**Hand-over after customer visit: cleaning robot for retail and logistics halls**

The customer cleans supermarkets and warehouses at night, with staff still about, and can't find enough people to walk behind machines. They want a robot that scrubs and dries hard floors by itself. We expect to sell 120 a year.

**The work**
- 45 l of clean water and 2.5 l of detergent per fill.
- 2.5 h on a charge, at a mean draw of no more than 900 W.
- Working speed 0.6 m/s, and at least 550 mm scrubbed per pass.
- The floor must also be left dry in curves, down to 0.4 m radius at the machine's centre.

**The buildings**
- Doors are 950 mm clear.
- It must turn round in a 1,200 mm dead-end aisle.
- Parking bays take 1,100 mm of length. Staff must see over it, so 1,000 mm height at most.
- Goods lifts and mezzanines: 300 kg at most, filled.
- Ramps up to 5% between halls, crossed without cleaning.
- It meets people, pallet forks, table edges and the tops of stairs. It must stop for all of them.
- Water and detergent get everywhere.

**What it must fit**
- The customer stocks 12 V, 115 Ah AGM batteries of group 31: 330 × 173 mm, 240 mm over the poles, 33 kg each. Their chargers give 24 V, 20 A.
- Batteries are changed at the depot, from behind, with a small hoist.

**Money and shop**
- Works cost about €15,000 a machine. Tooling for the whole product must stay under €100,000.
- We are a stainless sheet-metal shop. We have no presses for plastics, and two fitters build the machines.

# The design

## What the brief comes to

Water and detergent weigh 48 kg. With 212 kg for the dry machine, the budget is 260 kg, or 2,550 N.

- **Ramp, tools lifted:** 2,550 × 0.05 = 128 N, plus 2% rolling drag (51 N) = 179 N.
- **Scrubbing on the level:** 51 N plus about 65 N of squeegee drag = 116 N.
- **Energy:** 900 W × 2.5 h / 24 V = 94 Ah. Two of the customer's blocks in series hold 115 Ah.

## Turning in the aisle, and staying under 1,000 mm

| Choice | Alternative | Why it loses |
|---|---|---|
| Two driven wheels at mid-length, round plan | Driven axle 250 mm from the tail | The nose sweeps 2 × 711 = 1,422 mm; the aisle is 1,200 |
| One tank with a clean-water bag inside; dirty water takes the room the bag gives up | Two 45 l tanks | On the same 0.258 m² plan the second adds 174 mm, so 1,074 mm high |
| Three 212 mm brushes | Two 320 mm brushes | About 108 N each × 0.4 × 0.13 m = 5.6 N·m, above the 4.5 N·m of a 150 W gearmotor |
| Swinging squeegee | Squeegee fixed to the body | At 0.4 m radius its inner tip runs at 186 mm from the turning centre, but the brushes wet the floor in to 182 mm |

The squeegee trails on two 240 mm links whose lines meet within 2 mm of the axle's middle. It therefore swings about the robot's own centre, up to 16°, and cuts inside like a trailer.

The machine stands on the two wheels and a rear twin castor. Two sprung castors at the nose hang 2 mm clear and have 20 mm of travel. At a ramp's foot the floor rises 0.05 × 409 = 20.5 mm under them, so they give way before the drive wheels lift.

## Drives, lifts and what they must move

| Axis | Needs | Has |
|---|---|---|
| Wheels, 250 mm | 179 N together | 0.64 N·m × 50 × 0.7 = 22 N·m each, 352 N together; 0.79 m/s at 3,000 rpm |
| Parking brakes | 128 N | 0.25 N·m × 50 each, 200 N together |
| Brushes, 250 rpm | 72 N × 0.4 × 0.09 m = 2.6 N·m | 4.5 N·m |
| Deck lift, 35 mm | 22 kg, 216 N | 750 N |
| Squeegee lift, 32 mm | 108 N × 70/40 = 189 N | 750 N |

Deck and squeegee masses are estimates. Both actuators end in a 28 mm slot. The rod runs on past the floor contact, so the tools float and press by their own weight.

Each wheel runs on two 6004 bearings, 28 mm apart, with the tyre's middle 28 mm outside the outer one. If the wheels carried everything, the outer bearing would see 1,275 × 56/28 = 2,550 N, about half its static rating. The 20 mm shaft would see 1,275 × 28 / 785 = 45 MPa.

Two cross tubes join the wheel boxes over 590 mm. With the whole weight at mid-span, and no help from the 5 mm base plate, they see about 1,275 × 336 / 6,410 = 67 MPa, as the tyres stand 336 mm out. 304 yields at 205 MPa; fatigue at the welds is still to be worked out.

## Stopping for people, forks and stairs

A scanner looks out at 174 mm height. Ultrasonic heads at 110, 420 and 640 mm cover forks and table edges. Two sensors in the nose watch for drops, and two at the rear guard travel astern.

From 0.6 m/s at 1.2 m/s² the robot needs 0.15 m; the scanner's stop field is 0.25 m. That leaves 0.17 s for scanner, relay and controller to respond; this must be measured, and the field widened if they take longer. The bumper has only 15 mm of stroke: its switch trips after 5 mm, and stopping from 0.1 m/s takes 4 mm. That leaves 0.06 s to respond; if it takes longer, this creep speed must drop. An echo within 0.6 m, or anything in the scanner's 1 m warning field, slows the robot to that speed.

By estimate the tail goes light at 1.8 m/s², and at the top of stairs the nose castors are already past the edge and can't catch the machine. Parking brakes of 1 N·m would pull with 800 N and slow 260 kg at 3.1 m/s², so these have springs for 0.25 N·m. Their 200 N and the 116 N of drag while scrubbing give 1.2 m/s². If friction in the gearboxes raises the 200 N to 200 / 0.7 = 286 N, it becomes 1.5 m/s², still under 1.8.

The traction controller limits the drives to 1.2 m/s² as well, and closes the brakes only once the robot stands. The nose sensors see a drop 334 mm ahead of where the wheels touch the floor. Less the 150 mm for stopping, that leaves 184 mm, or 0.31 s, to respond.

If the stop button or a fault cuts the power, the brakes work alone. With the tools lifted they and the rolling drag need 0.19 m on the level, and 0.38 m down a 5% ramp.

## Water that doesn't end up in the electronics

The bag's plan of 0.215 m² × 214 mm gives 46.0 l, less its rounded edges. A level probe stops the turbine, and a float shuts the air off after it. Controllers stand on a bulkhead above splash height, under a bent roof, in a cover that is open below and has narrow vents in front, sheltered by the roof. Detergent would rust zinc-plated castors and eat at bare aluminium, so the castors' heads and forks are stainless, and the bumper yoke and bulkhead are powder-coated.

## Materials and processes for 120 a year

Injection moulds for shells this large would use up the tooling money, so the big plastic pieces get simple one-sided or hollow moulds. The sheet metal suits our own shop.

| Family | Material | Process | What it asks of the shape |
|---|---|---|---|
| Chassis, deck, links, covers | Stainless 304, 1.5–10 mm | Laser, brake, weld | One inner radius per thickness; pivot holes reamed after welding |
| Bulkhead, rim, hoops, yoke, squeegee body | Aluminium 5052 | Laser, brake, some milling; yoke and bulkhead powder-coated, with threads and bores masked | Threads in the plate edge need 12 mm |
| Bearing blocks, wheel rims, brush drivers | Aluminium 6061 | Turn, mill | Keyways and bearing seats |
| Brush backs, lock rings, rollers | Acetal | Mill, turn | Rounded notches for the cutter |
| Bumper, hood, lid | ABS | Thermoform | Draft and generous radii |
| Tank; bag | HDPE; soft PVC | Rotational moulding | Even walls, rounded corners |
| Suction port, motor tail covers, debris basket | PA12 | Powder printing | No tool, so ducts and forks can be one piece |
| Blades, lips | Natural rubber, 2–3 mm | Cut flat | Bent by their clamps |
| Tyres | Natural rubber | Moulded | Bonded to the rims |

**Bought:** gearmotors, actuators, castors, slides, turbine, pumps, sensors, controllers and stainless fasteners.

## Cables and hoses

A 125 A fuse sits on the battery pole, and 25 mm² cores lead through one plug to the fuse box. The leads to deck and bumper hang in slack loops. The 32 mm suction hose slides through a window in the floor pan, where its bows take up the squeegee's swing.

## Building it, and getting at it again

The chassis is welded in a jig. Drives, deck, bulkhead, tank shelf, bumper and squeegee are built on the bench and then screwed on, so two fitters can work side by side; whether they manage 120 a year depends on hours not yet worked out.

Brushes drop off with a backward jerk of their motors and slide out under the shell, which ends 60 mm above the floor. Two star knobs and a push-on hose cuff free the squeegee. The batteries run out 400 mm on a drawer whose slides carry 120 kg; the pair weighs 66 kg.

## Verdict on each target

| Target | Result |
|---|---|
| 45 l and 2.5 l | Met by calculation: about 45.5 l, to be confirmed on the first bag, and a 2.5 l canister |
| 2.5 h | To be tested: 94 of 115 Ah, and AGM gives less than its rating at 38 A; the maker's curve must show 94 Ah there, or the draw must fall |
| 900 W mean | To be tested; estimate 115 W drives + 290 W brushes + 350 W turbine + 75 W electronics and pumps = 830 W |
| 0.6 m/s | Met: 0.65 m/s with the wheels limited to 50 rpm; the motors could give 0.79 m/s |
| 550 mm scrubbed | To be tested: 638 mm over the outer tufts, but two 7 mm strips between brushes rely on the bristles splaying |
| Dry curves, 0.4 m | Blade covers the track: fully swung, its tips run about 78 and 815 mm from the turning centre, and the brushes wet 182 to 756 mm; drying to be tested |
| 950 mm doors | Met: 854 mm over the blade ends, running straight |
| 1,200 mm aisle | Missed as controlled: the 990 mm swept, squeegee centred, would fit, but halfway round the wall is (1,200 − 990) / 2 = 105 mm behind the squeegee, and the rear sensors bar turning within 0.3 m; for turning, their field must be shorter than 105 mm |
| 1,100 mm long, 1,000 mm high | Met: 961 and 900 mm |
| 300 kg | Met by the budget: 260 kg, to be weighed |
| 5% ramp | Drive force met; crossing to be tested, as the nose springs may lift the rear castor off the floor for a moment; if so, they must be softer |
| Stops for people, forks, edges, stairs | To be tested; at stairs it needs 150 mm of the 334 mm between sensors and wheels, plus its response |
| Water and detergent | To be tested: the sheet steel and castors are stainless, and the bumper yoke and bulkhead powder-coated, but most other aluminium parts are bare; those that get wet need a coating too |
| Battery size, 24 V charger | Met: 331 mm inside the drawer for 330 mm blocks; charging lead fused at 30 A for 20 A |
| Change from behind | Met with a catch: the rear block lifts straight off, but for the front one the tie posts must come out too, so that it can slide back from under the body hoop |
| €15,000 and €100,000 | Not costed; formed shells, printed small parts and our own sheet work serve both, but both sums must be worked out before release |

**Also open before release**
- If the squeegee catches on a sill at full thrust, its brackets may bend. They need gussets, sized for the drives' 800 N peak.
- If the deck jams, the actuator's full 750 N may take its gantry past yield. It must be 6 mm plate, not 4 mm: 750 × 264 / 4 / 360 = 138 MPa.

design.py (build123d, millimetres) builds the pieces and their assembly, and ends with product, the parts list, where each made piece names the folder of its shop programs. Its other words: bodies: what moves as one, the first standing still; joins: how the copies of a body hold; joints: a tree, each at 0 in the pose drawn; stops: copies that meet at the end of a range; loops: pins that close a linkage; couples: gears, screws, belts and cables; rolls: how it runs on the floor; springs: their two ends; cables: drawn only; order: each copy with the way it comes from, and how far; show: about six seconds of the product at work; along: threaded on before the wire is fixed; yearly: how many are made in a year; spec: the ratings, loads, sizes and flows of such a product; drives: what moves each axis; tools: tool points with their payload; unit: two parts of one bought reducer or screw. Part 1 of 6:

FILE: design.py
"""Autonomous three-brush scrubber-dryer. The origin is on the floor between the drive wheels; the nose points to -y."""
import functools
from math import asin, atan2, cos, degrees, hypot, radians, sin, sqrt, tan

from build123d import *


# Sheet and plate: thickness and inner bend radius
THICK, PLATE, SHEET, STRIP, SKIN = 6, 4, 3, 2, 1.5
BEND_R = {THICK: 6, PLATE: 5, SHEET: 4, STRIP: 2.5, SKIN: 2}
PITCH = {3: 0.5, 4: 0.7, 5: 0.8, 6: 1, 8: 1.25, 10: 1.5}
CLEAR = {3: 3.4, 4: 4.5, 5: 5.5, 6: 6.6, 8: 9}

# Chassis
BODY_R, BODY_FLAT, BODY_FRONT, BODY_CORNER = 420, 380, -125, 30
BASE_Z, BASE_T = 262, 5  # the base plate's underside and thickness
BASE_TOP = BASE_Z + BASE_T
TUBE_H, TUBE_WALL = 30, 3
TUBE_Z = BASE_Z - TUBE_H / 2
FRONT_TUBE_Y, FRONT_TUBE_W, REAR_TUBE_Y, REAR_TUBE_W, SPINE_W = -79, 30, 94.5, 45, 25
VENT_X, TIE_HOLE_X, TIE_PLATE = 247, 41, (22, 30)
BOX_X, BOX_WALL, BOX_FRONT, BOX_BACK, BOX_W, BOX_Z = 295, 5, -135, 132, 72, 45
LASH_X, LASH_SIZE, LASH_Z = -320, (42, 37), 230
COVER_X, COVER_FRONT, COVER_BACK = 378, -110, 58
COVER_BAR = (12, 150, 10)
COVER_SCREW_Y = (-90, -50, -10, 35)
REFLECTOR, REFLECTOR_Y, REFLECTOR_PITCH = (58, 30), 14, 44
REFLECTOR_Z = 215
BAY_X, BAY_FRONT, BAY_BACK = 190, -60, 285
BAY_TAIL = (305, 362, 286, 356)  # it carries the drawer's slide out over the hoop: root, end, lower and upper edge
WINDOWS = ((222, -3, 64, 82), (240, 56, 100, 24))  # x, y, width, length
CABLE_HOLES, CABLE_HOLE_D = ((237, -110), (272, -110)), 14
PAN_X, PAN_Z, PAN_R, PAN_FRONT, PAN_BACK = 186, 190, 380, 118, 252
CAPS, CAP_D = ((-246, 228), (264, 162)), 31
SUCTION_RISE, DRAIN_FALL, EXHAUST, HOSE_HOLE_D = (312, 168), (218, 268), (278, 213), 48
SUCTION_WINDOW = (142, 240, 212)  # front, back and sill: the hose slides through it into a slack bow in the left pan
GUARD_R, GUARD_FRONT, GUARD_POSTS = 400, 248, ((95, 299), (200, 320))
GUARD_Z = 185  # the suction hose passes between the guard and the lifted squeegee's linkage
ROLLER_X, ROLLER_Y, ROLLER_D, ROLLER_L, AXLE_WINDOW = 120, (-40, 48, 142, 169, 196, 223), 21, 44, (62, 10)
ROLLER_Z, ROLLER_GAP, ROLLER_AXLE_L, ROLLER_BAR, OUTER_BAR_T = BASE_TOP + 7, 46.5, 50, (-55, 240, 15), 8
BEAM_X, BEAM_W, NOSE_TUBE_Y = 115, 30, -320
GANTRY_W, GANTRY_Z = 60, 434
REAR_SENSOR_AT, REAR_SENSOR, REAR_SENSOR_GLAND = (236, 306), (36, 60, 30), 12  # they hang under the base plate and look astern and down, over the squeegee

# Nose
WING_X, WING_BACK, WING_GAP, WING_TIP, WING_CHEEK_W = 61, -296, 8, 258, 60
WING_Z = 78
NOSE_FRONT, NOSE_BACK, NOSE_SCREW_Y = -403, -304, (-369, -315)
NOSE_Z, NOSE_TOP, NOSE_SCREW_Z = WING_Z, 105, 97
NOSE_DRAIN = (47, -309)
STOP_TAB_Y, STOP_TAB_PITCH = -318.5, (13, 11)
LIDAR_Y, LIDAR_LOBE, LIDAR_FOOT = -372, 50, 80
LIDAR_Z, LIDAR_PLUG_X, LIDAR_PLUG_Z = NOSE_TOP + PLATE, 12, 12
FRONT_CASTOR = (80, -389)
FRONT_CLEAR, FRONT_TRAVEL = 2, 20  # the robot stands on its wheels and the twin castor; the sprung front castors take its pitch in a hard stop, and give way at a ramp
PLUNGER_D, PLUNGER_BUSH, PLUNGER_PIN, PLUNGER_WASHER = 14, (16, 5), (4, 22), (28, 15, 2.5)
CASTOR_SPRING_D, CASTOR_SPRING_WIRE, CASTOR_SPRING_COILS, CASTOR_SPRING_FREE, CASTOR_SPRING_L = 28, 3.2, 6, 64, 53  # 110 N at rest, 310 N at the stop
PLUNGER_PIN_Z = WING_Z + PLATE + PLUNGER_PIN[0] / 2
CASTOR_SPRING_Z = WING_Z + PLATE + PLUNGER_PIN[0] + PLUNGER_WASHER[2]
PLUNGER_LUG_Z = CASTOR_SPRING_Z + CASTOR_SPRING_L

# Castors
CASTOR_D, CASTOR_W, CASTOR_H, CASTOR_TRAIL, CASTOR_HEAD = 36, 25, 55, 20, 38
TWIN_D, TWIN_W, TWIN_GAP, TWIN_H, TWIN_TRAIL, TWIN_Y, TWIN_TURN = 100, 30, 4, 135, 30, 270, 9
TWIN_BOLTS, TWIN_BRACKET, FRAME_BUFFER = (84, 44), (116, 238, 324), (63, 258)

# Traction: places along the axle from the middle of the robot
WHEEL_D, WHEEL_W, WHEEL_X, RIM_D, TREAD_COUNT, TREAD_DEPTH = 250, 64, 336, 214, 54, 4
AXLE_Z = WHEEL_D / 2
RIM_W, RIM_DISH_D, HUB_X, HUB_L, RIM_HOLES = 60, 194, 330, 28, (78, 6, 30)
HUB_CAP_D, HUB_CAP_H, HUB_CAP_SCREW_R, HUB_CAP_ROOM = 121, 19, 42, (60, 10)
BLOCK_X, BLOCK_SIDE, BLOCK_NOSE_D, BLOCK_L, BLOCK_BOLTS, FLANGE_BOLT_R = 271, 100, 56, 51, 76, 44
BEARING_BORE, BEARING_D, BEARING_W, SPACER_L, SPIGOT_L, SEAL_D = 20, 42, 12, 16, 3, 35  # 6004-2RS
BEARING_X = (BLOCK_X + SPIGOT_L, BLOCK_X + SPIGOT_L + BEARING_W + SPACER_L)
BEARING_SEAT = BEARING_D - 0.02  # a light press
WHEEL_KEY, KEY_RISE = (6, 20), {5: 2.3, 6: 2.8}  # DIN 6885
TAIL_X, MOTOR_X, GEARBOX_X, MOTOR_FLATS, TAIL_FLATS, GEARBOX_D, SHIELD_T = 16, 70, 186, 73, 66, 52, 8
GLAND_X, RATIO, TIE_SCREW_R = 90, 50, 31
BRAKE_D, BRAKE_L, BRAKE_BOLT_R, ENCODER_L = 56, 29, 24, 14
TAIL_GASKET, TAIL_GAP, TAIL_LEAD_HOLE = (MOTOR_FLATS, 54, 3), 2, 9  # the cover squeezes the foam by a third
WIPER_W, WIPER_Y, WIPER_SCREW_X, WIPER_SCREW_Z, WIPER_BOLT_Z = 76, -106, 24, 20, (58, 80)

# Brush deck
BRUSHES = ((-215, -218), (0, -140), (215, -218))
BRUSH_D, BRUSH_BORE, BRUSH_Z, BRUSH_T, TUFT_D = 212, 122, 30, 18, 8
TUFT_RINGS = ((74.5, 49), (89, 49), (100, 64))  # radius and number of tufts
TUFT_ROOT, TUFT_DEPTH = 6, 12  # each tuft is stapled into a blind hole
LOCK_Z, LOCK_T, LOCK_H, LOCK_CORE_R, LUG_ANGLE, TWIST = 21, 8, 18, 53, 26, 44
FUNNEL, LEAD_IN = 10, 1  # the lock ring draws a brush that lies up to 11 off onto its axis, and the driver's bevel seats in the funnel
LOCK_POCKET = 2  # a hanging brush drops this far behind a rib and can't turn back
STUD_R, BRUSH_WASHER_D, WASHER_RECESS = 44, 64, (68, 7)
LIMITER_D, LIMITER_HOLE = 10, 10.2  # steel sleeves in the lock ring take its screws' preload
DRIVER_D, DRIVER_T, DRIVER_BOSS, BRUSH_SHAFT, BRUSH_KEY = 126, 19, 40, 14, (5, 20)
DRIVER_Z, DRIVER_BOSS_L = LOCK_Z + WASHER_RECESS[1], LOCK_H - WASHER_RECESS[1]
TROUGH_R, TROUGH_DEPTH = (50, 57), 7  # the driver catches the water and lets it down inside the brush
UNDERCUT, TROUGH_LIP, TROUGH_ENTRY = 3, 2, (11, 60)  # the lip keeps the spun water in; the cutter's way in: diameter and angle
SPOUT_D, SPOUT_ANGLE = 5.5, 9  # two over each notch of the lock ring, at the trough's outer wall
DECK_Z = 62
DECK_TOP = DECK_Z + THICK
DECK_EDGE = ((0, -277, 500), (133, -298, 60), (166, -338, 25), (255, -308, 0), (293, -141, 0), (270, -117, 105), (125, -87, 150), (55, -50, 0))  # x, y, radius
DECK_EAR = (308, -162)
BRUSH_MOTOR_D, BRUSH_MOTOR_L, BRUSH_FLANGE, BRUSH_BOLT_R = 76, 188, (84, 10), 46
NOZZLE_R, NOZZLE_ANGLES, MANIFOLD = sum(TROUGH_R) / 2, (90, 180, 90), (-140, -245)
GUIDE_Y, GUIDE_R, GUIDE_ANGLE, GUIDE_L, GUIDE_Z, GUIDE_TAB, GUIDE_SCREWS = -24, 110, 18, 242, 30, 212, (70, 150, 230)
GUIDE_NOTCH_AT, GUIDE_NOTCH = 92, (40, 12)  # in the top edge, under the right drive's cable gland when the deck is up
DECK_PIVOT_Y, DECK_PIVOT_Z, DECK_LINK_L, DECK_LINK_X, DECK_LIFT = -315, (140, 195), 100, 25, 35  # the actuator's eye runs down to the upper links' pin as the deck floats
DECK_DROOP = degrees(asin(DECK_LIFT / 2 / DECK_LINK_L))
MAST_Y = DECK_PIVOT_Y + DECK_LINK_L * cos(radians(DECK_DROOP))
MAST_PIN_Z, MAST_EYE_Z = [z - DECK_LIFT / 2 for z in DECK_PIVOT_Z], 225

# Pivots and lift actuators
PIVOT_D, BUSH_D, BUSH_L, BUSH_FLANGE, PIVOT_L, EYE_R, END_PLAY = 8, 10, 5.5, 1, 6, 11, 0.25
FORK_X, ACTUATOR_L, ACTUATOR_GEAR, ACTUATOR_TUBE = SPINE_W / 2, 187, 40, 113
EYE_SLOT, OVERTRAVEL = 28, 10  # a rod runs on past the floor and its pin floats in a slot: deck and squeegee press by their own weight

# Squeegee lift and linkage
SHAFT_Y, SHAFT_Z, SHAFT_D, ARM_L, ARM_X, CRANK_L, LUG_X, SQUEEGEE_LIFT = 225, (150, 215), 12, 70, 55, 40, 65, 32
ARM_DROOP = degrees(asin(SQUEEGEE_LIFT / 2 / ARM_L))
CHEEK_Y, CHEEK_Z = SHAFT_Y - ARM_L * cos(radians(ARM_DROOP)), [z - SQUEEGEE_LIFT / 2 for z in SHAFT_Z]
CRANK_Y, CRANK_Z = SHAFT_Y + CRANK_L * sin(radians(ARM_DROOP)), SHAFT_Z[1] - CRANK_L * cos(radians(ARM_DROOP))
CARRIER_Z, CHEEK_T = 109, 8
LINK_FRONT, LINK_BACK, LINK_W, LINK_T, LINK_ROLLER = (70, 116), (193, 322), 13, 10, 48
LINK_L, LINK_ANGLE = hypot(LINK_BACK[0] - LINK_FRONT[0], LINK_BACK[1] - LINK_FRONT[1]), degrees(atan2(LINK_BACK[0] - LINK_FRONT[0], LINK_BACK[1] - LINK_FRONT[1]))
LINK_Z = CARRIER_Z - BUSH_FLANGE - LINK_T
STOP_D, STOP_H, BUFFER_Z = 25, 12, 98
CARRIER_SLOT, CARRIER_SLOT_AT = (6, 13), (35, 147)
POST, POST_H, POST_SEAT, POST_ANGLE, INNER_BUFFER = (33, 192), 20, 10, -32, (18, 26)
POST_TIP_D, POST_CONE_H = 6, 7  # the twin castor's wheels swivel under the post's coned end
TAB, TAB_ANGLE, TAB_L, OUTER_BUFFER = (127.5, 123), 26, 62, (24, 24)

# Squeegee
REAR_BLADE_R, REAR_BLADE_Y, REAR_BLADE_ANGLE = 481, -40, 61.5
FRONT_BLADE_R, FRONT_BLADE_Y, FRONT_BLADE_ANGLE, FRONT_BLADE_TIP = 472.5, -80, 49, (412.5, 198.5)
BLADE_T, BLADE_H, SQUEEGEE_T, SQUEEGEE_END, BAND_H = 3, 38, 12, 407, 12
SQUEEGEE_Z = BLADE_H - SQUEEGEE_T
BAND_SCREW_Z = SQUEEGEE_Z + SQUEEGEE_T / 2
BAND_ANGLES, BAND_END, LATCH_ANGLE, LATCH_GAP, LATCH_LUG = (7.8, 20, 32, 44), 56, 38.5, 14, 17
NOTCH_ANGLES = (-42, -30, -18, -6, 6, 18, 30, 42)  # let water under the front blade
PORT_Y, PORT_D, PORT_FUNNEL, PORT_SCREWS, PORT_TURN = 417, 25, (52, 28, 6), (68, 408), -18
PORT_GROOVE, PORT_GROOVE_AT, PORT_GROOVE_ANGLE, KNOB_GROOVE_AT = (15, 4, 1), (43, 413), -45, (214, 366)
PORT_T, PORT_RISE, FORK_H, FORK_T, FORK_SCREWS = 10, 11, 28, 5.4, (34, 429)  # the rear wheel's fork bears the drives' peak thrust, or a foot
TIP_ROLLER, TIP_ROLLER_D, TIP_ROLLER_H = (397, 213), 50, 14
KNOB, DOWEL, BRACKET_WEB_Y, SQUEEGEE_CASTOR, CASTOR_TURNS = (202, 369), (186, 380), 342, (212, 276), (110, 180)
OMNI_D, OMNI_Y, OMNI_W, OMNI_AXLE_L = 48, 470, 32, 45

# Bumper
SHELL_R, SHELL_Y, SHELL_FLAT, SHELL_T, SHELL_BACK, SHELL_LIP = 440, -27, 412, 3.5, -102, 10
SHELL_Z, SHELL_EAVE, SHELL_SHOULDER, SHELL_ROOT = 60, 812, 170, (2.4, 4)  # a loose brush slides out under the shell
CROWN, DRAFT, FLANK_DRAFT, FLANK_Y, FLANK_BLEND = 6, 3, 1.5, -140, 40  # the flanks have draft
POD_ANGLE, POD_R, POD_W, POD_TOP = 48, 456, 70, 150
BOSS_ANGLE, BOSS_R, BOSS_Z = 37, 452, 420
SLOT_Z, SLOT_H, SLOT_W = LIDAR_Z + 65, 40, 550  # the scanner sees 178 degrees through it
RIM_Z, RIM_T, RIM_WIDTH, RIM_BACK, RIM_ANGLES, RIM_FLANK_Y = 74, 12, 13.5, -117, (-60, -30, -15, 0, 15, 30, 60), -135
RIM_DRAIN_D, RIM_DRAIN_IN = 4, 10
SONAR_ANGLES, SONAR_D = (-62, -12, 12, 62), 16
SONAR_Z = (110, 640)  # four look under the scanner's plane for forks and kerbs; two more, over the inner pair, for table and shelf edges
LEG_R, LEG_W, LEG_TOP, LEG_SCREW, MODULE_Z, DROP_ANGLE, DROP_R = 420, 82, 575, 28, 160, 46, 429.5
YOKE_Y, YOKE_Z, YOKE_H, STAY_Z = -341, 266, 70, 560
YOKE_BEAM = (20, 516, 50)  # box tube behind the yoke: depth, length, height
SLIDE_Y, SLIDE_L, SLIDE_X, SLIDE_H, SLIDE_SCREWS, SLIDE_PAD = -205, 150, (75, 125), 40, 100, (20, 130, 10)
SLIDE_Z = BASE_Z + SLIDE_PAD[2]
ROD_X, ROD_Z, ROD_D, BALL_BUSH, BUMPER_TRAVEL, BUMPER_BUFFER_X = 93, SLIDE_Z + SLIDE_H / 2, 16, (28, 37), 15, 118
SPRING_D, SPRING_WIRE, SPRING_COILS, SPRING_FREE, SPRING_SEAT = 20, 1.5, 8, 56, (30, 17, 3)  # 31 N on the bumper at rest, 58 N at the buffers

# Body above the base plate
HOOP_T, HOOP_W, HOOD_Z, DOOR_ANGLE = 12, 20, 660, 48.5
HOOP_Z = (BASE_TOP, HOOD_Z - HOOP_T)
HOOP_FEET = ((326, 215), (368, -113), (368, 90), (120, 390))
PANEL_SCREW_Y, PANEL_SCREW_ANGLES, DOOR_SCREW_ANGLE = (-95, 30, 150), (52,), 46
HOOD_R, HOOD_T, HOOD_EAVE, HOOD_SHOULDER, HOOD_ROOT = 400, 4, 800, 70, (3.2, 6.5)
HOOD_SCREW_Y, HOOD_SCREW_ANGLES = (-60, 120), (43, 10)
CONSOLE, CONSOLE_Z = (366, -78, 340), 848  # width, front, back
SCREEN_Y, SCREEN_SCREWS, STOP_BUTTON, KEY_SWITCH, BEACON, AERIAL = 272, (140, 76), (132, 282), (-132, 282), (138, 196), (-138, 196)
BRAKE_BUTTON = (-100, 215)
CHARGER_ANGLE, CHARGER_FLANGE, CHARGER_L = -10, (21, 68), 60
CHARGER_R, CHARGER_Z, CHARGER_SCREWS, CHARGER_TAB_W = 414, 590, 56, 44  # it stands on the tank shelf and looks through the door
SHELF_Z, SHELF_R, SHELF_FLAT, SHELF_SCREW_X, SHELF_SCREW_Y, SHELF_TIE_X = 540, 378, 352, 168, (-40, 110, 265), (-100, 0, 100)
SHELF_TOP = SHELF_Z + PLATE
BULKHEAD_Y, BULKHEAD_W, BULKHEAD_TOP, BULKHEAD_FEET, BULKHEAD_FOOT_Y = -95, 590, 752, (155, 205), -122
ROOF_L, ROOF_FALL = 115, 8  # its top is bent forward and sheds what runs off the hood
BULKHEAD_HOLES = ((-235, 365, 63), (235, 365, 63), (-207, 300, 20))  # x, z, diameter
TIE_SLOTS = (70, 5, 390)  # for cable ties: pitch, number, height
HUTCH_W, HUTCH_D, HUTCH_Z, HUTCH_SCREW_Z = 540, 90, (446, 728), (470, 700)

# Water and air
PAD_D, PAD_BORE, PAD_T, PADS = 64, 21, 5, ((-216, 70), (-260, -35), (0, -30), (165, 70), (300, 88), (0, 120), (-110, 300), (110, 300))
TANK_R, TANK_FLAT, TANK_FRONT, TANK_TOP, TANK_T, TANK_RIB_X, TANK_RIB_Y = 372, 345, -85, 786, 6, 160, 245
TANK_Z = SHELF_TOP + PAD_T
NECK_Y, NECK_D, NECK_TOP, MOUTH_D, MOUTH_SCREW_R, FILLER_X, FILLER_D = 75, 244, 864, 176, 96, -28, 88.9
INSERT_D, INSERT_FLANGE = 8, (14, 1.5)
HATCHES, HATCH_D, HATCH_MOUTH = ((256, 3), (250, 136)), 120, 100  # one neck houses the float, the other the debris basket; each lifts straight out
MEMBRANE_T, MEMBRANE_END, MEMBRANE_TOP, MEMBRANE_GAP = 1.5, 212, 772, 1
PIPE_D, PIPE_SEAL_D, PIPE_TAIL, CUFF_L = 32, 40, 35, 20
PROBE_TIP, PIPE_TOP, FLOAT_SEAT_Z = 760, 793, 802  # 45 l stand at 736 and the probe 6 l higher; the float has shut by 778, under the pipes' tops
FLOAT_D, FLOAT_BEND, FLOAT_CAGE, FLOAT_SLOTS = 50, 24, (60, 90), (8, 14)  # 150 Pa lift the ball; at 25 l/s the slots drop 20 Pa, and 56 with the water at the probe
BASKET_D, BASKET_Z, BASKET_TUBE, BASKET_T = 94, (772, 852), 828, 2  # it holds 0.3 l under the top of its tube
VACUUM_PIPE, INLET_PIPE, DRAIN_PIPE, OUTLET = (270, 30), HATCHES[1], (238, 225), PADS[0]
OUTLET_SLOT = 25  # the tank's floor grows away from its pipes with warm water, and the outlet slides in the shelf
DRAIN_TOP, DRAIN_HOLE_D, DRAIN_ROWS = 765, 12, (10, 28, 70, 130)  # rows of holes over the tank's floor
PROBE, PROBE_D, PROBE_SEAL_D = (308, 70), 12, 20
TURBINE_D, TURBINE_LUG_R, TURBINE_LUG_TURN, TURBINE_DROP = 145, 84, 22, 15
HORN, EXHAUST_D, SILENCER = (52, 80, -46), 38, (60, 110)  # the turbine blows through a silencer into the left pan, and out under the robot
PUMP, PUMP_FEET, CANISTER, CANISTER_SIZE = (-326, -25), 130, (-250, 182), (110, 130, 192)
FILTER, VALVE, DOSER, WALL_SCREWS, WALL_FOOT = (70, 400), (-10, 300), (-10, 465), 80, 4.5  # y and z on the bay wall
DRAIN_END, DRAIN_TURN = (50, 362, 218), -8

# Batteries and electrics
BATTERY, BATTERY_Y, POLE_X, POLE_H = (330, 173, 216), 182, 125, 24  # BCI group 31: 330 x 173, 240 over the poles; they stand crosswise
BATTERY_PLUG, BATTERY_PLUG_AT, CLAMP_TAKE_UP = (120, 55, 25), (220, 425), 6  # its place is y and z on the left bay wall
TIE_X, TIE_D, POLE_COVER = 70, 14, (30, 20, 16)  # a cover's width and height, and how far it is pushed over its pole
BATTERY_PITCH = BATTERY[1] + TIE_D
DRAWER_Z = ROLLER_Z + ROLLER_D / 2
RAIL, RAIL_Y, RAIL_Z = (400, 53, 17.5), 165, 320  # telescopic slides: they run out their whole length; the rear battery then lifts off, and the front one slides back into its place
RAIL_SCREW_Y, RUNNER_SCREW_Y = (60, 165, 270, 345), (0, 110, 220, 320)
DRAWER_W, DRAWER_FRONT, DRAWER_SIDE, DRAWER_LIP = 2 * (BAY_X - PLATE - RAIL[2]), -52, 58, 36
CUSHION, CUSHION_Z = (160, 10, 4), 297  # rubber strips between the batteries and the ends of the drawer
DRAWER_REACH = (BATTERY_PITCH + BATTERY[1]) / 2 + CUSHION[2]
HANDLE, HANDLE_Z = (120, 38, 10), 311  # pitch, height and bar
UNITS = {  # x, z, width, height, depth, sockets below and above
    "Navigation computer": (-165, 657, 170, 120, 55, 5, 0), "Traction controller": (-185, 500, 140, 90, 40, 7, 3), "Brush controller": (185, 500, 140, 90, 40, 5, 1),
    "Main contactor": (-40, 562, 86, 46, 50, 3, 0), "Turbine relay": (60, 565, 70, 40, 40, 3, 0), "Fuse holder": (0, 477, 186, 44, 40, 9, 4), "Safety relay": (190, 660, 150, 60, 50, 8, 5)}
SOCKET, SOCKET_LIFT = (13, 14, 12), 16
BOARD, BOARD_T, BOARD_HOLES, BOARD_AT, BOARD_LIFT = (170, 110), 1.6, (80, 50), (25, 645), 10
BOARD_PLUGS = {"supply": (-62, -41), "bus": (-44, -41), "squeegee lift": (-24, -41), "deck lift": (-2, -41), "pump": (18, -41), "valve": (34, -41), "doser": (50, -41), "stop": (66, -41),
               "key": (-60, 41), "beacon": (-42, 41), "high level": (-24, 41), "turbine": (-6, 41), "low level": (14, 41), "right sensors": (38, 41), "left sensors": (60, 41)}

SIDES = (-1, 1)
LOW, HIGH = (Align.CENTER, Align.CENTER, Align.MIN), (Align.CENTER, Align.CENTER, Align.MAX)
FLIP = Rot(180, 0, 0)
UP, DOWN, AHEAD, ASTERN = (0, 0, 1), (0, 0, -1), (0, -1, 0), (0, 1, 0)


# ---------------------------------------------------------------- construction aids

def sine(angle):
    return sin(radians(angle))


def cosine(angle):
    return cos(radians(angle))


def slope(angle):
    return tan(radians(angle))


def pairs(*spots):
    """Each spot on both sides of the centre line."""
    return [(s * x, *rest) for s in SIDES for x, *rest in spots]


def ring(radius, count, start=0):
    return [(radius * cosine(start + 360 * k / count), radius * sine(start + 360 * k / count)) for k in range(count)]


def grid(width, length):
    return [(a * width / 2, b * length / 2) for a in SIDES for b in SIDES]


def astern(radius, angle, centre=0):
    """A point at that angle from straight astern, round a centre on the centre line."""
    return radius * sine(angle), centre + radius * cosine(angle)


def facing(point, way):
    """A place whose z points that way."""
    return Location(Plane(point, z_dir=way))


def outward(radius, angle, z, centre=0):
    """A place on an upright cylinder: z points outward, y up."""
    return Pos(0, centre) * Rot(0, 0, 180 - angle) * Pos(0, -radius, z) * Rot(90, 0, 0)


def on_shell(radius, angle, z):
    return outward(radius, 180 - angle, z, SHELL_Y)


def across(x, y, z):
    """A place for a plate that stands along the robot: its own x is the robot's y, its y is up."""
    return Location(Plane((x, y, z), x_dir=(0, 1, 0), z_dir=(1, 0, 0)))


def on_axle(x):
    return Pos(x, 0, AXLE_Z) * Rot(0, 90, 0)


def on_bulkhead(x, z, lift=0):
    return Pos(x, BULKHEAD_Y - PLATE - lift, z) * Rot(90, 0, 0)


def on_bay_wall(y, z, side=-1):
    return Location(Plane((side * BAY_X, y, z), x_dir=(0, side, 0), z_dir=(side, 0, 0)))


def arc_corners(radius, first, last, centre=0, run_out=6):
    """Three corners whose rounding is an arc between two angles, with a short straight at each end."""
    ends = [Vector(astern(radius, a, centre)) + Vector(cosine(a), -sine(a)) * s * run_out for a, s in ((first, -1), (last, 1))]
    return (ends[0].X, ends[0].Y), (*astern(radius / cosine((last - first) / 2), (first + last) / 2, centre), radius), (ends[1].X, ends[1].Y)


def blend(before, corner, after, radius, side=0):
    """Start, middle and end of the arc that rounds a corner, shifted to the left by side."""
    a, p, b = (Vector(*c[:2]) for c in (before, corner, after))
    u, v = (p - a).normalized(), (b - p).normalized()
    half, left = radians(u.get_angle(v)) / 2, lambda w: Vector(-w.Y, w.X).normalized() * side
    return p - u * radius * tan(half) + left(u), p + (v - u).normalized() * radius * (1 / cos(half) - 1) + left(u + v), p + v * radius * tan(half) + left(v)


def closed_face(runs):
    """The face inside points and three-point arcs, joined by straights."""
    edges = [Edge.make_three_point_arc(*run) for run in runs if len(run) == 3]
    edges += [Edge.make_line(a[-1], b[0]) for a, b in zip(runs, runs[1:] + runs[:1])]
    face = Face(Wire(edges))
    return face if face.normal_at().Z > 0 else -face


def rounded(*corners):
    """An outline through corners (x, y) or (x, y, radius)."""
    return closed_face([blend(corners[k - 1], c, corners[(k + 1) % len(corners)], c[2]) if len(c) > 2 and c[2] else [Vector(*c[:2])] for k, c in enumerate(corners)])


def folded(t, *corners):
    """The section of bent sheet about its mid line; a third number is a corner's own mid radius."""
    runs = []
    for line in (corners, corners[::-1]):
        for k, c in enumerate(line):
            if 0 < k < len(line) - 1:
                runs.append(blend(line[k - 1], c, line[k + 1], c[2] if len(c) > 2 else BEND_R[t] + t / 2, -t / 2))
            else:
                way = (Vector(*line[max(k, 1)][:2]) - Vector(*line[max(k, 1) - 1][:2])).normalized()
                runs.append([Vector(*c[:2]) + Vector(way.Y, -way.X) * t / 2])
    return closed_face(runs)


def inside(x):
    """Where a pivot shaft ends, between bushed plates whose inner faces are at x."""
    return x - BUSH_FLANGE - END_PLAY


def setback(t):
    return t + BEND_R[t]


def flange(start, end, t, height):
    """A flange on the edge of a plate that lies on z = 0, to the left of start to end. A negative height hangs down."""
    way = Vector(*end) - Vector(*start)
    plane = Plane(start, x_dir=(way.Y, -way.X, 0), z_dir=-way)
    mid = setback(t) - t / 2
    return Solid.extrude(plane * folded(t, (-1, t / 2), (mid, t / 2), (mid, height)), way)


def holes(d, spots):
    """Round holes in the sketch in hand."""
    with Locations(*spots):
        Circle(d / 2, mode=Mode.SUBTRACT)


def bores(d, depth, places):
    """Holes in the part in hand, from each place along its -z."""
    with Locations(*places):
        Cylinder(d / 2, depth, align=HIGH, mode=Mode.SUBTRACT)


@functools.cache
def blind_thread(d, depth):
    """The room of a tapped blind hole: thread, run-out and the drill's point."""
    core, floor = round(d - PITCH[d] + 0.001, 1) / 2, depth + 3 * PITCH[d]
    return turned((0, 0), (0, -floor - 0.6 * core), (core, -floor), (core, -depth), (d / 2, -depth), (d / 2, 0))


def taps(d, depth, places):
    room = blind_thread(d, depth)
    with Locations(*places):
        add(room, mode=Mode.SUBTRACT)


def turned(*profile):
    """A body of revolution about z, from corners (r, z) or (r, z, radius)."""
    with BuildPart() as body:
        with BuildSketch(Plane.XZ):
            add(rounded(*profile))
        revolve(axis=Axis.Z)
    return body.part


def sleeve(outside, inside, length, edge=0):
    with BuildPart() as body:
        Cylinder(outside / 2, length, align=LOW)
        if inside:
            Hole(inside / 2)
        if edge:
            chamfer(body.edges().filter_by(GeomType.CIRCLE), edge)
    return body.part


def pillar(d, length, thread, depth):
    """A round bar, tapped at both ends."""
    with BuildPart() as body:
        Cylinder(d / 2, length, align=LOW)
        chamfer(body.edges().filter_by(GeomType.CIRCLE), 0.4)
        taps(thread, depth, [Pos(0, 0, length), Rot(180, 0, 0)])
    return body.part


def box_tube(width, length, height=TUBE_H):
    """A length of tube along x."""
    with BuildPart() as tube:
        with BuildSketch(Plane.YZ):
            RectangleRounded(width, height, TUBE_WALL + 1)
            RectangleRounded(width - 2 * TUBE_WALL, height - 2 * TUBE_WALL, 1, mode=Mode.SUBTRACT)
        extrude(amount=length / 2, both=True)
    return tube.part


def slab(width, length, height, corner):
    with BuildPart() as body:
        with BuildSketch():
            RectangleRounded(width, length, corner)
        extrude(amount=height)
    return body.part


def lever(length, shaft):
    """A flat arm from a shaft at the origin to a reamed eye along x."""
    hub = shaft / 2 + 6
    lean = degrees(asin((hub - EYE_R) / length))
    with BuildPart() as arm:
        with BuildSketch():
            add(closed_face([[Vector(hub * sine(lean), hub * cosine(lean)), Vector(-hub, 0), Vector(hub * sine(lean), -hub * cosine(lean))],
                             [Vector(length + EYE_R * sine(lean), -EYE_R * cosine(lean)), Vector(length + EYE_R, 0), Vector(length + EYE_R * sine(lean), EYE_R * cosine(lean))]]))
            holes(shaft + 0.2, [(0, 0)])
            holes(BUSH_D, [(length, 0)])
        extrude(amount=PLATE)
    return arm.part


def body_plan(radius, flat, front, corner=BODY_CORNER, left=None):
    """The round plan with flat sides, cut off square at the front."""
    with BuildSketch() as plan:
        with Locations(Rot(0, 0, -90)):
            Circle(radius)
        with Locations((-flat, front)):
            Rectangle(flat + (left or flat), 2 * radius, align=Align.MIN, mode=Mode.INTERSECT)
        fillet(plan.vertices().filter_by(lambda v: v.Y > front + 1 and abs(v.X) > 1), corner)
    return plan.sketch


# ---------------------------------------------------------------- chassis: one weldment of stainless steel

HOOP_SCREWS = pairs(*HOOP_FEET)
BULKHEAD_SCREWS = pairs(*[(x, BULKHEAD_FOOT_Y) for x in BULKHEAD_FEET])
PUMP_SCREWS = [(PUMP[0], PUMP[1] + s * PUMP_FEET / 2) for s in SIDES]
ROLLERS = pairs(*[(ROLLER_X, y) for y in ROLLER_Y])
DRAIN = Pos(*DRAIN_END) * Rot(0, 0, DRAIN_TURN) * Rot(0, -90, 0)
DRAIN_CLAMP = DRAIN * Pos(0, 0, 20)
REAR_SENSOR_HOLES = pairs((11, 14))
REAR_SENSOR_SCREWS = [(x + u, y + v) for x, y in pairs(REAR_SENSOR_AT) for u, v in REAR_SENSOR_HOLES]


def make_base_plate():
    with BuildPart() as plate:
        with BuildSketch():
            add(body_plan(BODY_R, BODY_FLAT, BODY_FRONT))
            Polygon(*pairs((BOX_X + BOX_WALL + BOX_W, BOX_FRONT)), *pairs((BOX_X + BOX_WALL + BOX_W, 0))[::-1], align=None)
            with Locations((0, FRONT_TUBE_Y - FRONT_TUBE_W / 2 - 50)):
                RectangleRounded(2 * BEAM_X - BEAM_W - 20, 100, 10, mode=Mode.SUBTRACT)  # room for the middle brush motor
            for x, y, width, length in WINDOWS:
                with Locations(*pairs((x, y))):
                    RectangleRounded(width, length, 3, mode=Mode.SUBTRACT)
            with Locations(*ROLLERS):
                RectangleRounded(ROLLER_GAP - 1, ROLLER_D + 1, 2, mode=Mode.SUBTRACT)
                RectangleRounded(*AXLE_WINDOW, 2, mode=Mode.SUBTRACT)
            holes(CABLE_HOLE_D, pairs(*CABLE_HOLES))
            holes(HOSE_HOLE_D, [SUCTION_RISE, DRAIN_FALL, EXHAUST])
            holes(REAR_SENSOR_GLAND + 0.4, pairs(REAR_SENSOR_AT))
            holes(5, [*HOOP_SCREWS, *BULKHEAD_SCREWS, *PUMP_SCREWS, *REAR_SENSOR_SCREWS, (DRAIN_CLAMP.position.X, DRAIN_CLAMP.position.Y)])
            holes(CLEAR[8], pairs(*GUARD_POSTS))
        extrude(amount=BASE_T)
    return plate.part


def make_front_member():
    with BuildPart() as tube:
        add(box_tube(FRONT_TUBE_W, 2 * BOX_X))
        bores(5, TUBE_WALL + 1, [facing((x, 0, -TUBE_H / 2), DOWN) for x, in pairs((VENT_X,))])  # vents
    return tube.part


def make_rear_member():
    with BuildPart() as tube:
        add(box_tube(REAR_TUBE_W, 2 * BOX_X))
        bores(5, TUBE_WALL + 1, [facing((x, 0, -TUBE_H / 2), DOWN) for x, in pairs((VENT_X,))])  # vents
        bores(8, TUBE_WALL + 1, [facing((TIE_HOLE_X, 0, -TUBE_H / 2), DOWN)])  # for a cable tie's foot
    return tube.part


def make_tie_plate():
    """Doubles the rear member's wall round the cable tie's hole."""
    with BuildPart() as plate:
        with BuildSketch():
            RectangleRounded(*TIE_PLATE, 3)
            Circle(4, mode=Mode.SUBTRACT)
        extrude(amount=STRIP)
    return plate.part


SPINE_Y = (FRONT_TUBE_Y + FRONT_TUBE_W / 2, REAR_TUBE_Y - REAR_TUBE_W / 2)
BEAM_Y = (NOSE_TUBE_Y - BEAM_W / 2, FRONT_TUBE_Y - FRONT_TUBE_W / 2)


def make_spine():
    with BuildPart() as tube:
        add(box_tube(SPINE_W, SPINE_Y[1] - SPINE_Y[0]))
        bores(5, TUBE_WALL + 1, [Pos(0, 0, -TUBE_H / 2) * Rot(180, 0, 0)])  # vent
    return tube.part


def make_nose_beam():
    return box_tube(BEAM_W, BEAM_Y[1] - BEAM_Y[0])


def make_slide_pad():
    """Both pads are faced in one cut after welding."""
    with BuildPart() as pad:
        Box(*SLIDE_PAD, align=LOW)
        bores(6, SLIDE_PAD[2], [(0, s * SLIDE_SCREWS / 2, SLIDE_PAD[2]) for s in SIDES])
    return pad.part


def make_nose_tube():
    with BuildPart() as tube:
        add(box_tube(BEAM_W, 2 * BEAM_X - BEAM_W))
        bores(5, TUBE_WALL + 1, [Pos(0, 0, -TUBE_H / 2) * Rot(180, 0, 0)])  # vent
    return tube.part


def make_wheel_wall():
    with BuildPart() as wall:
        with BuildSketch():
            add(rounded((BOX_FRONT, BOX_Z - AXLE_Z), (BOX_BACK, BOX_Z - AXLE_Z), (BOX_BACK, BASE_Z - AXLE_Z), (BOX_FRONT, BASE_Z - AXLE_Z)))
            holes(BLOCK_NOSE_D + 0.4, [(0, 0)])
            Rectangle(BEARING_BORE + 1, AXLE_Z, align=(Align.CENTER, Align.MAX), mode=Mode.SUBTRACT)  # the shaft enters from below
            holes(CLEAR[8], grid(BLOCK_BOLTS, BLOCK_BOLTS))
        extrude(amount=BOX_WALL)
    return wall.part


def make_wheel_box_end():
    with BuildPart() as wall:
        with BuildSketch():
            Rectangle(BOX_W, BASE_Z - BOX_Z, align=(Align.CENTER, Align.MIN))
            holes(5, [(0, z - BOX_Z) for z in WIPER_BOLT_Z])
        extrude(amount=PLATE / 2, both=True)
    return wall.part


COVER_BAR_Y = (COVER_SCREW_Y[0] + COVER_SCREW_Y[-1]) / 2
REFLECTOR_SCREWS = [(REFLECTOR_Y + s * REFLECTOR_PITCH / 2, REFLECTOR_Z) for s in SIDES]


def make_cover_bar():
    with BuildPart() as bar:
        Box(*COVER_BAR)
        bores(5, COVER_BAR[0], [facing((COVER_BAR[0] / 2, y - COVER_BAR_Y, 0), (1, 0, 0)) for y in COVER_SCREW_Y])
    return bar.part


def make_wheel_cover():
    with BuildPart() as cover:
        with BuildSketch():
            add(rounded((COVER_FRONT, BOX_Z, 8), (COVER_BACK - 60, BOX_Z, 30), (COVER_BACK, AXLE_Z, 30), (COVER_BACK, BASE_Z), (COVER_FRONT, BASE_Z)))
            holes(CLEAR[5], [(y, BASE_Z - COVER_BAR[2] / 2) for y in COVER_SCREW_Y])
            holes(4, REFLECTOR_SCREWS)
        extrude(amount=SHEET)
    return cover.part


def make_reflector():
    with BuildPart() as plate:
        with BuildSketch():
            RectangleRounded(*REFLECTOR, 4)
            holes(CLEAR[4], pairs((REFLECTOR_PITCH / 2, 0)))
        extrude(amount=PLATE)
    return plate.part


def make_wiper_bracket():
    back, front = BOX_FRONT - SHEET / 2, WIPER_Y - SHEET / 2
    with BuildPart() as bracket:
        with BuildSketch(Plane.YZ):
            add(folded(SHEET, (back, 90), (back, BOX_Z - 6), (front, BOX_Z - 6), (front, 12)))
        extrude(amount=WIPER_W / 2, both=True)
        bores(CLEAR[5], SHEET, [facing((0, BOX_FRONT, z), ASTERN) for z in WIPER_BOLT_Z])
        bores(3, SHEET, [facing((x, WIPER_Y, z), ASTERN) for x, z in pairs((WIPER_SCREW_X, WIPER_SCREW_Z))])
    return bracket.part


def make_wiper_blade():
    with BuildPart() as blade:
        with BuildSketch():
            add(rounded(*pairs((WIPER_W / 2, 0.5, 1)), *pairs((WIPER_W / 2, 30, 1))[::-1]))
            holes(CLEAR[3], pairs((WIPER_SCREW_X, WIPER_SCREW_Z)))
        extrude(amount=BLADE_T)
    return blade.part


def make_wiper_strip():
    with BuildPart() as strip:
        with BuildSketch():
            RectangleRounded(WIPER_W, 16, 2)
            holes(CLEAR[3], pairs((WIPER_SCREW_X, 0)))
        extrude(amount=STRIP)
    return strip.part


def sump_pan(side):
    """The low floor behind a wheel, with its drain."""
    x, y, height = PAN_X - PLATE + setback(PLATE), PAN_FRONT + setback(PLATE), BASE_Z - PAN_Z
    cap = abs(CAPS[side > 0][0]), CAPS[side > 0][1]
    with BuildPart() as pan:
        with BuildSketch():
            Polygon((x, y), (BOX_X - 1, y), (BOX_X - 1, BOX_BACK), (PAN_R, BOX_BACK), (PAN_R, PAN_BACK), (x, PAN_BACK), align=None)
            Circle(PAN_R, mode=Mode.INTERSECT)
            with Locations(cap):
                holes(4, [(0, 0)])
                holes(6.5, ring(9.5, 4, 45))
        extrude(amount=PLATE)
        add(flange((x, PAN_BACK), (x, y + 4), PLATE, height))
        add(flange((x + 4, y), (BOX_X - 1, y), PLATE, height))
        if side > 0:
            front, back, sill = SUCTION_WINDOW
            with BuildSketch(Plane.YZ.offset(PAN_X)):
                add(rounded((front, height + 1), (front, sill - PAN_Z, PIPE_D / 2), (back, sill - PAN_Z, PIPE_D / 2), (back, height + 1)))
            extrude(amount=-PLATE, mode=Mode.SUBTRACT)
        else:
            mirror(about=Plane.YZ, mode=Mode.REPLACE)
    return pan.part


def make_left_pan():
    return sump_pan(1)


def make_right_pan():
    return sump_pan(-1)


SKIRT_ANGLES = (50, 68.5)


def make_pan_skirt():
    half = (SKIRT_ANGLES[1] - SKIRT_ANGLES[0]) / 2
    with BuildPart() as skirt:
        with BuildSketch():
            add(folded(STRIP, *arc_corners(PAN_R - STRIP, -half, half)))
        extrude(amount=BASE_Z - PAN_Z - PLATE)
    return skirt.part


CAP_DIMPLES = ring(9, 4, 45)


def make_drain_cap():
    with BuildPart() as cap:
        add(turned((2.25, 0), (CAP_D / 2, 0), (CAP_D / 2, 7), (CAP_D / 2 - 3, 10), (5.5, 10), (5.5, 6), (2.25, 6)))
        bores(3, 3, [(x, y, 10) for x, y in CAP_DIMPLES])
    return cap.part


def guard_plate(*corners):
    with BuildPart() as guard:
        with BuildSketch():
            add(rounded(*corners))
            Circle(GUARD_R, mode=Mode.INTERSECT)
            holes(CLEAR[8], [(x if corners[0][0] > 0 else -x, y) for x, y in GUARD_POSTS])
        extrude(amount=PLATE)
    return guard.part


def make_right_guard():
    return guard_plate((-317, GUARD_FRONT, 7), (-60, GUARD_FRONT, 5), (-60, 330, 4), (-18, 330, 4), (-18, 352, 4), (-112, 352, 6), (-112, GUARD_R), (-180, GUARD_R))


def make_left_guard():
    return guard_plate((317, GUARD_FRONT, 7), (200, GUARD_FRONT, 5), (190, GUARD_FRONT + 10, 5), (60, GUARD_FRONT + 10, 3), (60, 326, 3), (130, 326, 6), (130, GUARD_R), (180, GUARD_R))


def make_guard_post():
    return pillar(20, BASE_Z - GUARD_Z - PLATE, 8, 16)


def make_guard_disc():
    return turned((4.25, 0), (18, 0), (18, 5), (17, 6), (9, 6), (4.25, 1.25))


def make_castor_bracket():
    with BuildPart() as bracket:
        with BuildSketch():
            with Locations((0, TWIN_BRACKET[1] - TWIN_Y)):
                RectangleRounded(TWIN_BRACKET[0], TWIN_BRACKET[2] - TWIN_BRACKET[1], 2, align=(Align.CENTER, Align.MIN))
            with Locations((FRAME_BUFFER[0], FRAME_BUFFER[1] - TWIN_Y)):
                Circle(10)
            holes(CLEAR[8], grid(*TWIN_BOLTS))
            holes(4, [(FRAME_BUFFER[0], FRAME_BUFFER[1] - TWIN_Y)])
        extrude(amount=PLATE)
    return bracket.part


def make_lashing_tab():
    with BuildPart() as tab:
        with BuildSketch():
            Rectangle(*LASH_SIZE)
            SlotOverall(22, 11, rotation=90, mode=Mode.SUBTRACT)
        extrude(amount=PLATE)
    return tab.part


def make_castor_cheek():
    with BuildPart() as cheek:
        with BuildSketch():
            Rectangle(TWIN_BRACKET[2] - TWIN_BRACKET[1] - 4, BASE_Z - TWIN_H - PLATE, align=Align.MIN)
        extrude(amount=PLATE)
    return cheek.part


def roller_bar(hole, t):
    with BuildPart() as bar:
        with BuildSketch():
            add(rounded((ROLLER_BAR[0], 0), (ROLLER_BAR[1], 0), (ROLLER_BAR[1], ROLLER_BAR[2], 3), (ROLLER_BAR[0], ROLLER_BAR[2], 3)))
            holes(hole, [(y, ROLLER_Z - BASE_TOP) for y in ROLLER_Y])
        extrude(amount=t)
    return bar.part


def make_inner_roller_bar():
    return roller_bar(6.5, SHEET)


def make_outer_roller_bar():
    return roller_bar(5, OUTER_BAR_T)


def make_battery_roller():
    r, half = ROLLER_D / 2, ROLLER_L / 2
    return turned((3.1, -half), (7, -half), (7.5, 0.5 - half), (7.5, -10), (r - 1, -10), (r, -9), (r, 9), (r - 1, 10), (7.5, 10), (7.5, half - 0.5), (7, half), (3.1, half))


PLUG_AT = on_bay_wall(*BATTERY_PLUG_AT, 1)
PLUG_SCREWS = [(-x, 0) for x in (20, 45)]


def bay_wall(side):
    """A wall of the battery bay; its top flange carries the tank shelf."""
    mid, (root, end, low, high) = BAY_X - PLATE / 2, BAY_TAIL
    with BuildPart() as wall:
        with BuildSketch(Plane.XZ.offset(-BAY_FRONT)):
            add(folded(PLATE, (side * mid, BASE_TOP), (side * mid, SHELF_Z - PLATE / 2), (side * (SHELF_SCREW_X - 10), SHELF_Z - PLATE / 2)))
        extrude(amount=BAY_FRONT - BAY_BACK)
        with BuildSketch(Plane.YZ.offset(side * mid)):
            add(rounded((BAY_BACK, BASE_TOP), (root, BASE_TOP), (root, low, 8), (end, low, 5), (end, high, 10), (BAY_BACK, high + end - BAY_BACK)))
        extrude(amount=PLATE / 2, both=True)
        bores(4, PLATE, [(side * SHELF_SCREW_X, y, SHELF_Z) for y in SHELF_SCREW_Y])
        bores(CLEAR[5], PLATE, [on_bay_wall(y, RAIL_Z, side) for y in RAIL_SCREW_Y])
        if side < 0:
            bores(4, PLATE, [on_bay_wall(*spot) * Pos(s * WALL_SCREWS / 2, 0) for spot in (FILTER, VALVE, DOSER) for s in SIDES])
        else:
            bores(4, PLATE, [PLUG_AT * Pos(*spot) for spot in PLUG_SCREWS])
    return wall.part


def make_left_bay_wall():
    return bay_wall(1)


def make_right_bay_wall():
    return bay_wall(-1)


def make_canister_strap():
    half, reach = CANISTER_SIZE[1] / 2 + 2, -CANISTER[0] - BAY_X + CANISTER_SIZE[0] / 2 + 2
    with BuildPart() as strap:
        with BuildSketch():
            add(folded(STRIP, (0, -half), (-reach, -half), (-reach, half), (0, half)))
        extrude(amount=25)
    return strap.part

def make_gantry():
    half, foot = BEAM_X + BEAM_W / 2 + PLATE / 2, BASE_Z - TUBE_H + 6 - GANTRY_Z
    with BuildPart() as gantry:
        with BuildSketch(Plane.XZ):
            add(folded(PLATE, (-half, foot), (-half, PLATE / 2), (half, PLATE / 2), (half, foot)))
        extrude(amount=GANTRY_W / 2, both=True)
        bores(20, 2 * half + PLATE, [facing((half + PLATE / 2, 0, MAST_EYE_Z + ACTUATOR_L - GANTRY_Z), (1, 0, 0))])  # for the key that holds the actuator's pin
    return gantry.part


def eye_lug(height, front, back):
    with BuildPart() as lug:
        with BuildSketch():
            Circle(EYE_R + 1)
            Polygon((-EYE_R - 1, 0), (EYE_R + 1, 0), (back, height), (-front, height), align=None)
            holes(BUSH_D, [(0, 0)])
        extrude(amount=PLATE)
    return lug.part


def make_gantry_lug():
    return eye_lug(GANTRY_Z - MAST_EYE_Z - ACTUATOR_L, 18, 18)


def make_spine_lug():
    return eye_lug(BASE_Z - 8 - CRANK_Z, 70, EYE_R + 1)


def make_shaft_lug():
    with BuildPart() as lug:
        with BuildSketch():
            add(rounded((-35, BASE_Z), (-35, SHAFT_Z[1] - 20, 20), (-12, SHAFT_Z[0] - 12, 10), (12, SHAFT_Z[0] - 12, 10), (12, BASE_Z)))
            holes(BUSH_D, [(0, z) for z in SHAFT_Z])
        extrude(amount=PLATE)
    return lug.part


def wing(side):
    """The apron ahead of an outer brush. Its tall cheek forks round the nose tube, is welded to three of its sides, and carries the deck links; its low front carries the castor's lug."""
    x, top, low = WING_X + setback(PLATE), BASE_Z - WING_Z, PLUNGER_LUG_Z + 2 * PLATE - WING_Z
    front, cheek = -sqrt(BODY_R ** 2 - x ** 2), WING_BACK - WING_CHEEK_W
    with BuildPart() as plate:
        with BuildSketch():
            add(rounded((x, WING_BACK), (x, -BODY_R), (WING_TIP, -BODY_R), (WING_TIP, -321), (165, -347, 30), (128, WING_BACK - WING_GAP, 50), (100, WING_BACK, 60)))
            Circle(BODY_R, mode=Mode.INTERSECT)
            holes(BRUSH_D + WING_GAP, [BRUSHES[2]])
            holes(PLUNGER_BUSH[0], [FRONT_CASTOR])
            holes(4.5, [(FRONT_CASTOR[0], -340)])  # drain
        extrude(amount=PLATE)
        add(flange((x, WING_BACK), (x, front + 6), PLATE, top))
        with BuildSketch(Plane.YZ.offset(WING_X)):
            add(rounded((front, low), (cheek, low, 10), (cheek, top), (front, top)))
            with Locations((NOSE_TUBE_Y, TUBE_Z - WING_Z)):
                Rectangle(BEAM_W + 0.4, TUBE_H)
            with Locations(*[(DECK_PIVOT_Y, z - WING_Z) for z in DECK_PIVOT_Z]):
                Circle(BUSH_D / 2)
            with Locations(*[(y, NOSE_SCREW_Z - WING_Z) for y in NOSE_SCREW_Y]):
                Circle(CLEAR[4] / 2)
        extrude(amount=PLATE, mode=Mode.SUBTRACT)
        if side < 0:
            mirror(about=Plane.YZ, mode=Mode.REPLACE)
    return plate.part


def make_left_wing():
    return wing(1)


def make_right_wing():
    return wing(-1)


def make_plunger_lug():
    """The upper guide of a front castor, and the seat of its spring. It is reamed in line with the wing after welding."""
    r, reach = CASTOR_SPRING_D / 2 + 1, FRONT_CASTOR[0] - WING_X - PLATE
    with BuildPart() as lug:
        with BuildSketch():
            Circle(r)
            Rectangle(reach, 2 * r, align=(Align.MAX, Align.CENTER))
            Circle(PLUNGER_BUSH[0] / 2, mode=Mode.SUBTRACT)
        extrude(amount=PLATE)
    return lug.part


PLUNGER_Z = CASTOR_H + FRONT_CLEAR
PLUNGER_L = PLUNGER_LUG_Z + PLATE + BUSH_FLANGE + 1 - PLUNGER_Z


def make_castor_plunger():
    """The castor is screwed into its foot. Its cross pin carries the spring, and rests on the wing."""
    with BuildPart() as plunger:
        add(plunger_blank())
        bores(PLUNGER_PIN[0] - 0.02, PLUNGER_D, [facing((0, PLUNGER_D / 2, PLUNGER_PIN_Z - PLUNGER_Z), ASTERN)])
    return plunger.part


def plunger_blank():
    with BuildPart() as blank:
        add(sleeve(PLUNGER_D, 0, PLUNGER_L, 0.8))
        taps(8, 16, [FLIP])
    return blank.part


def make_castor_spring():
    return sleeve(CASTOR_SPRING_D, CASTOR_SPRING_D - 2 * CASTOR_SPRING_WIRE, CASTOR_SPRING_L)


STOP_TAB_SCREWS = [(x, STOP_TAB_Y + y) for x, y in grid(*STOP_TAB_PITCH)]


def make_nose_plate():
    half, height = WING_X - PLATE / 2, NOSE_TOP - NOSE_Z
    with BuildPart() as plate:
        with BuildSketch(Plane.XZ.offset(-NOSE_FRONT)):
            add(folded(PLATE, (-half, height), (-half, PLATE / 2), (half, PLATE / 2), (half, height)))
        extrude(amount=NOSE_FRONT - NOSE_BACK)
        bores(4, PLATE, [facing((s * WING_X, y, NOSE_SCREW_Z - NOSE_Z), (s, 0, 0)) for s in SIDES for y in NOSE_SCREW_Y])
        bores(4, PLATE, [(x, y, PLATE) for x, y in STOP_TAB_SCREWS])
        bores(CLEAR[4], PLATE, [(x, y, PLATE) for x, y in pairs(NOSE_DRAIN)])
    return plate.part


def make_deck_stop():
    """Catches the deck if a knock from behind bends its links forward."""
    with BuildPart() as tab:
        with BuildSketch(Plane.YZ):
            add(folded(SHEET, (STOP_TAB_Y - 13, -SHEET / 2), (-288, -SHEET / 2), (-288, DECK_Z - OVERTRAVEL - NOSE_Z)))
        extrude(amount=13, both=True)
        bores(CLEAR[4], SHEET, STOP_TAB_SCREWS)
    return tab.part


def make_lidar_plate():
    with BuildPart() as plate:
        with BuildSketch():
            with Locations((0, -4)):
                RectangleRounded(2 * WING_X - 2, 70, 3)
            with BuildSketch(mode=Mode.ADD):
                Circle(LIDAR_LOBE)
                with Locations((0, -LIDAR_LOBE)):
                    Rectangle(2 * LIDAR_LOBE, 40, mode=Mode.INTERSECT)
            holes(4, pairs((LIDAR_FOOT / 2, 0)))
        extrude(amount=PLATE)
    return plate.part


# ---------------------------------------------------------------- traction: the pieces' z runs outward along the axle

def make_bearing_block():
    flange_l, seat = BOX_X - BLOCK_X, BEARING_X[1] + BEARING_W - BLOCK_X
    with BuildPart() as block:
        add(slab(BLOCK_SIDE, BLOCK_SIDE, flange_l, 4))
        Cylinder(BLOCK_NOSE_D / 2, BLOCK_L, align=LOW)
        Cylinder(BEARING_SEAT / 2, seat, align=LOW, mode=Mode.SUBTRACT)
        Hole(SEAL_D / 2)
        chamfer(block.edges().filter_by(GeomType.CIRCLE).filter_by(lambda e: e.radius > 10 and not 1 < e.arc_center.Z < BLOCK_L - 1), 0.5)
        bores(8, flange_l, [(x, y, flange_l) for x, y in grid(BLOCK_BOLTS, BLOCK_BOLTS)])
        taps(6, 12, [facing((x, y, 0), DOWN) for x, y in ring(FLANGE_BOLT_R, 6, 30)])
        with BuildSketch(Plane.YZ.offset(BLOCK_SIDE / 2)):  # notch for a lever that frees the gearbox
            with Locations((0, -1)):
                SlotCenterToCenter(22, 22, rotation=90)
        extrude(amount=-8, mode=Mode.SUBTRACT)
    return block.part


def make_inner_spacer():
    return sleeve(25, BEARING_BORE + 0.05, SPACER_L, 0.4)


def make_outer_spacer():
    return sleeve(BEARING_D - 0.1, 36, SPACER_L, 0.4)
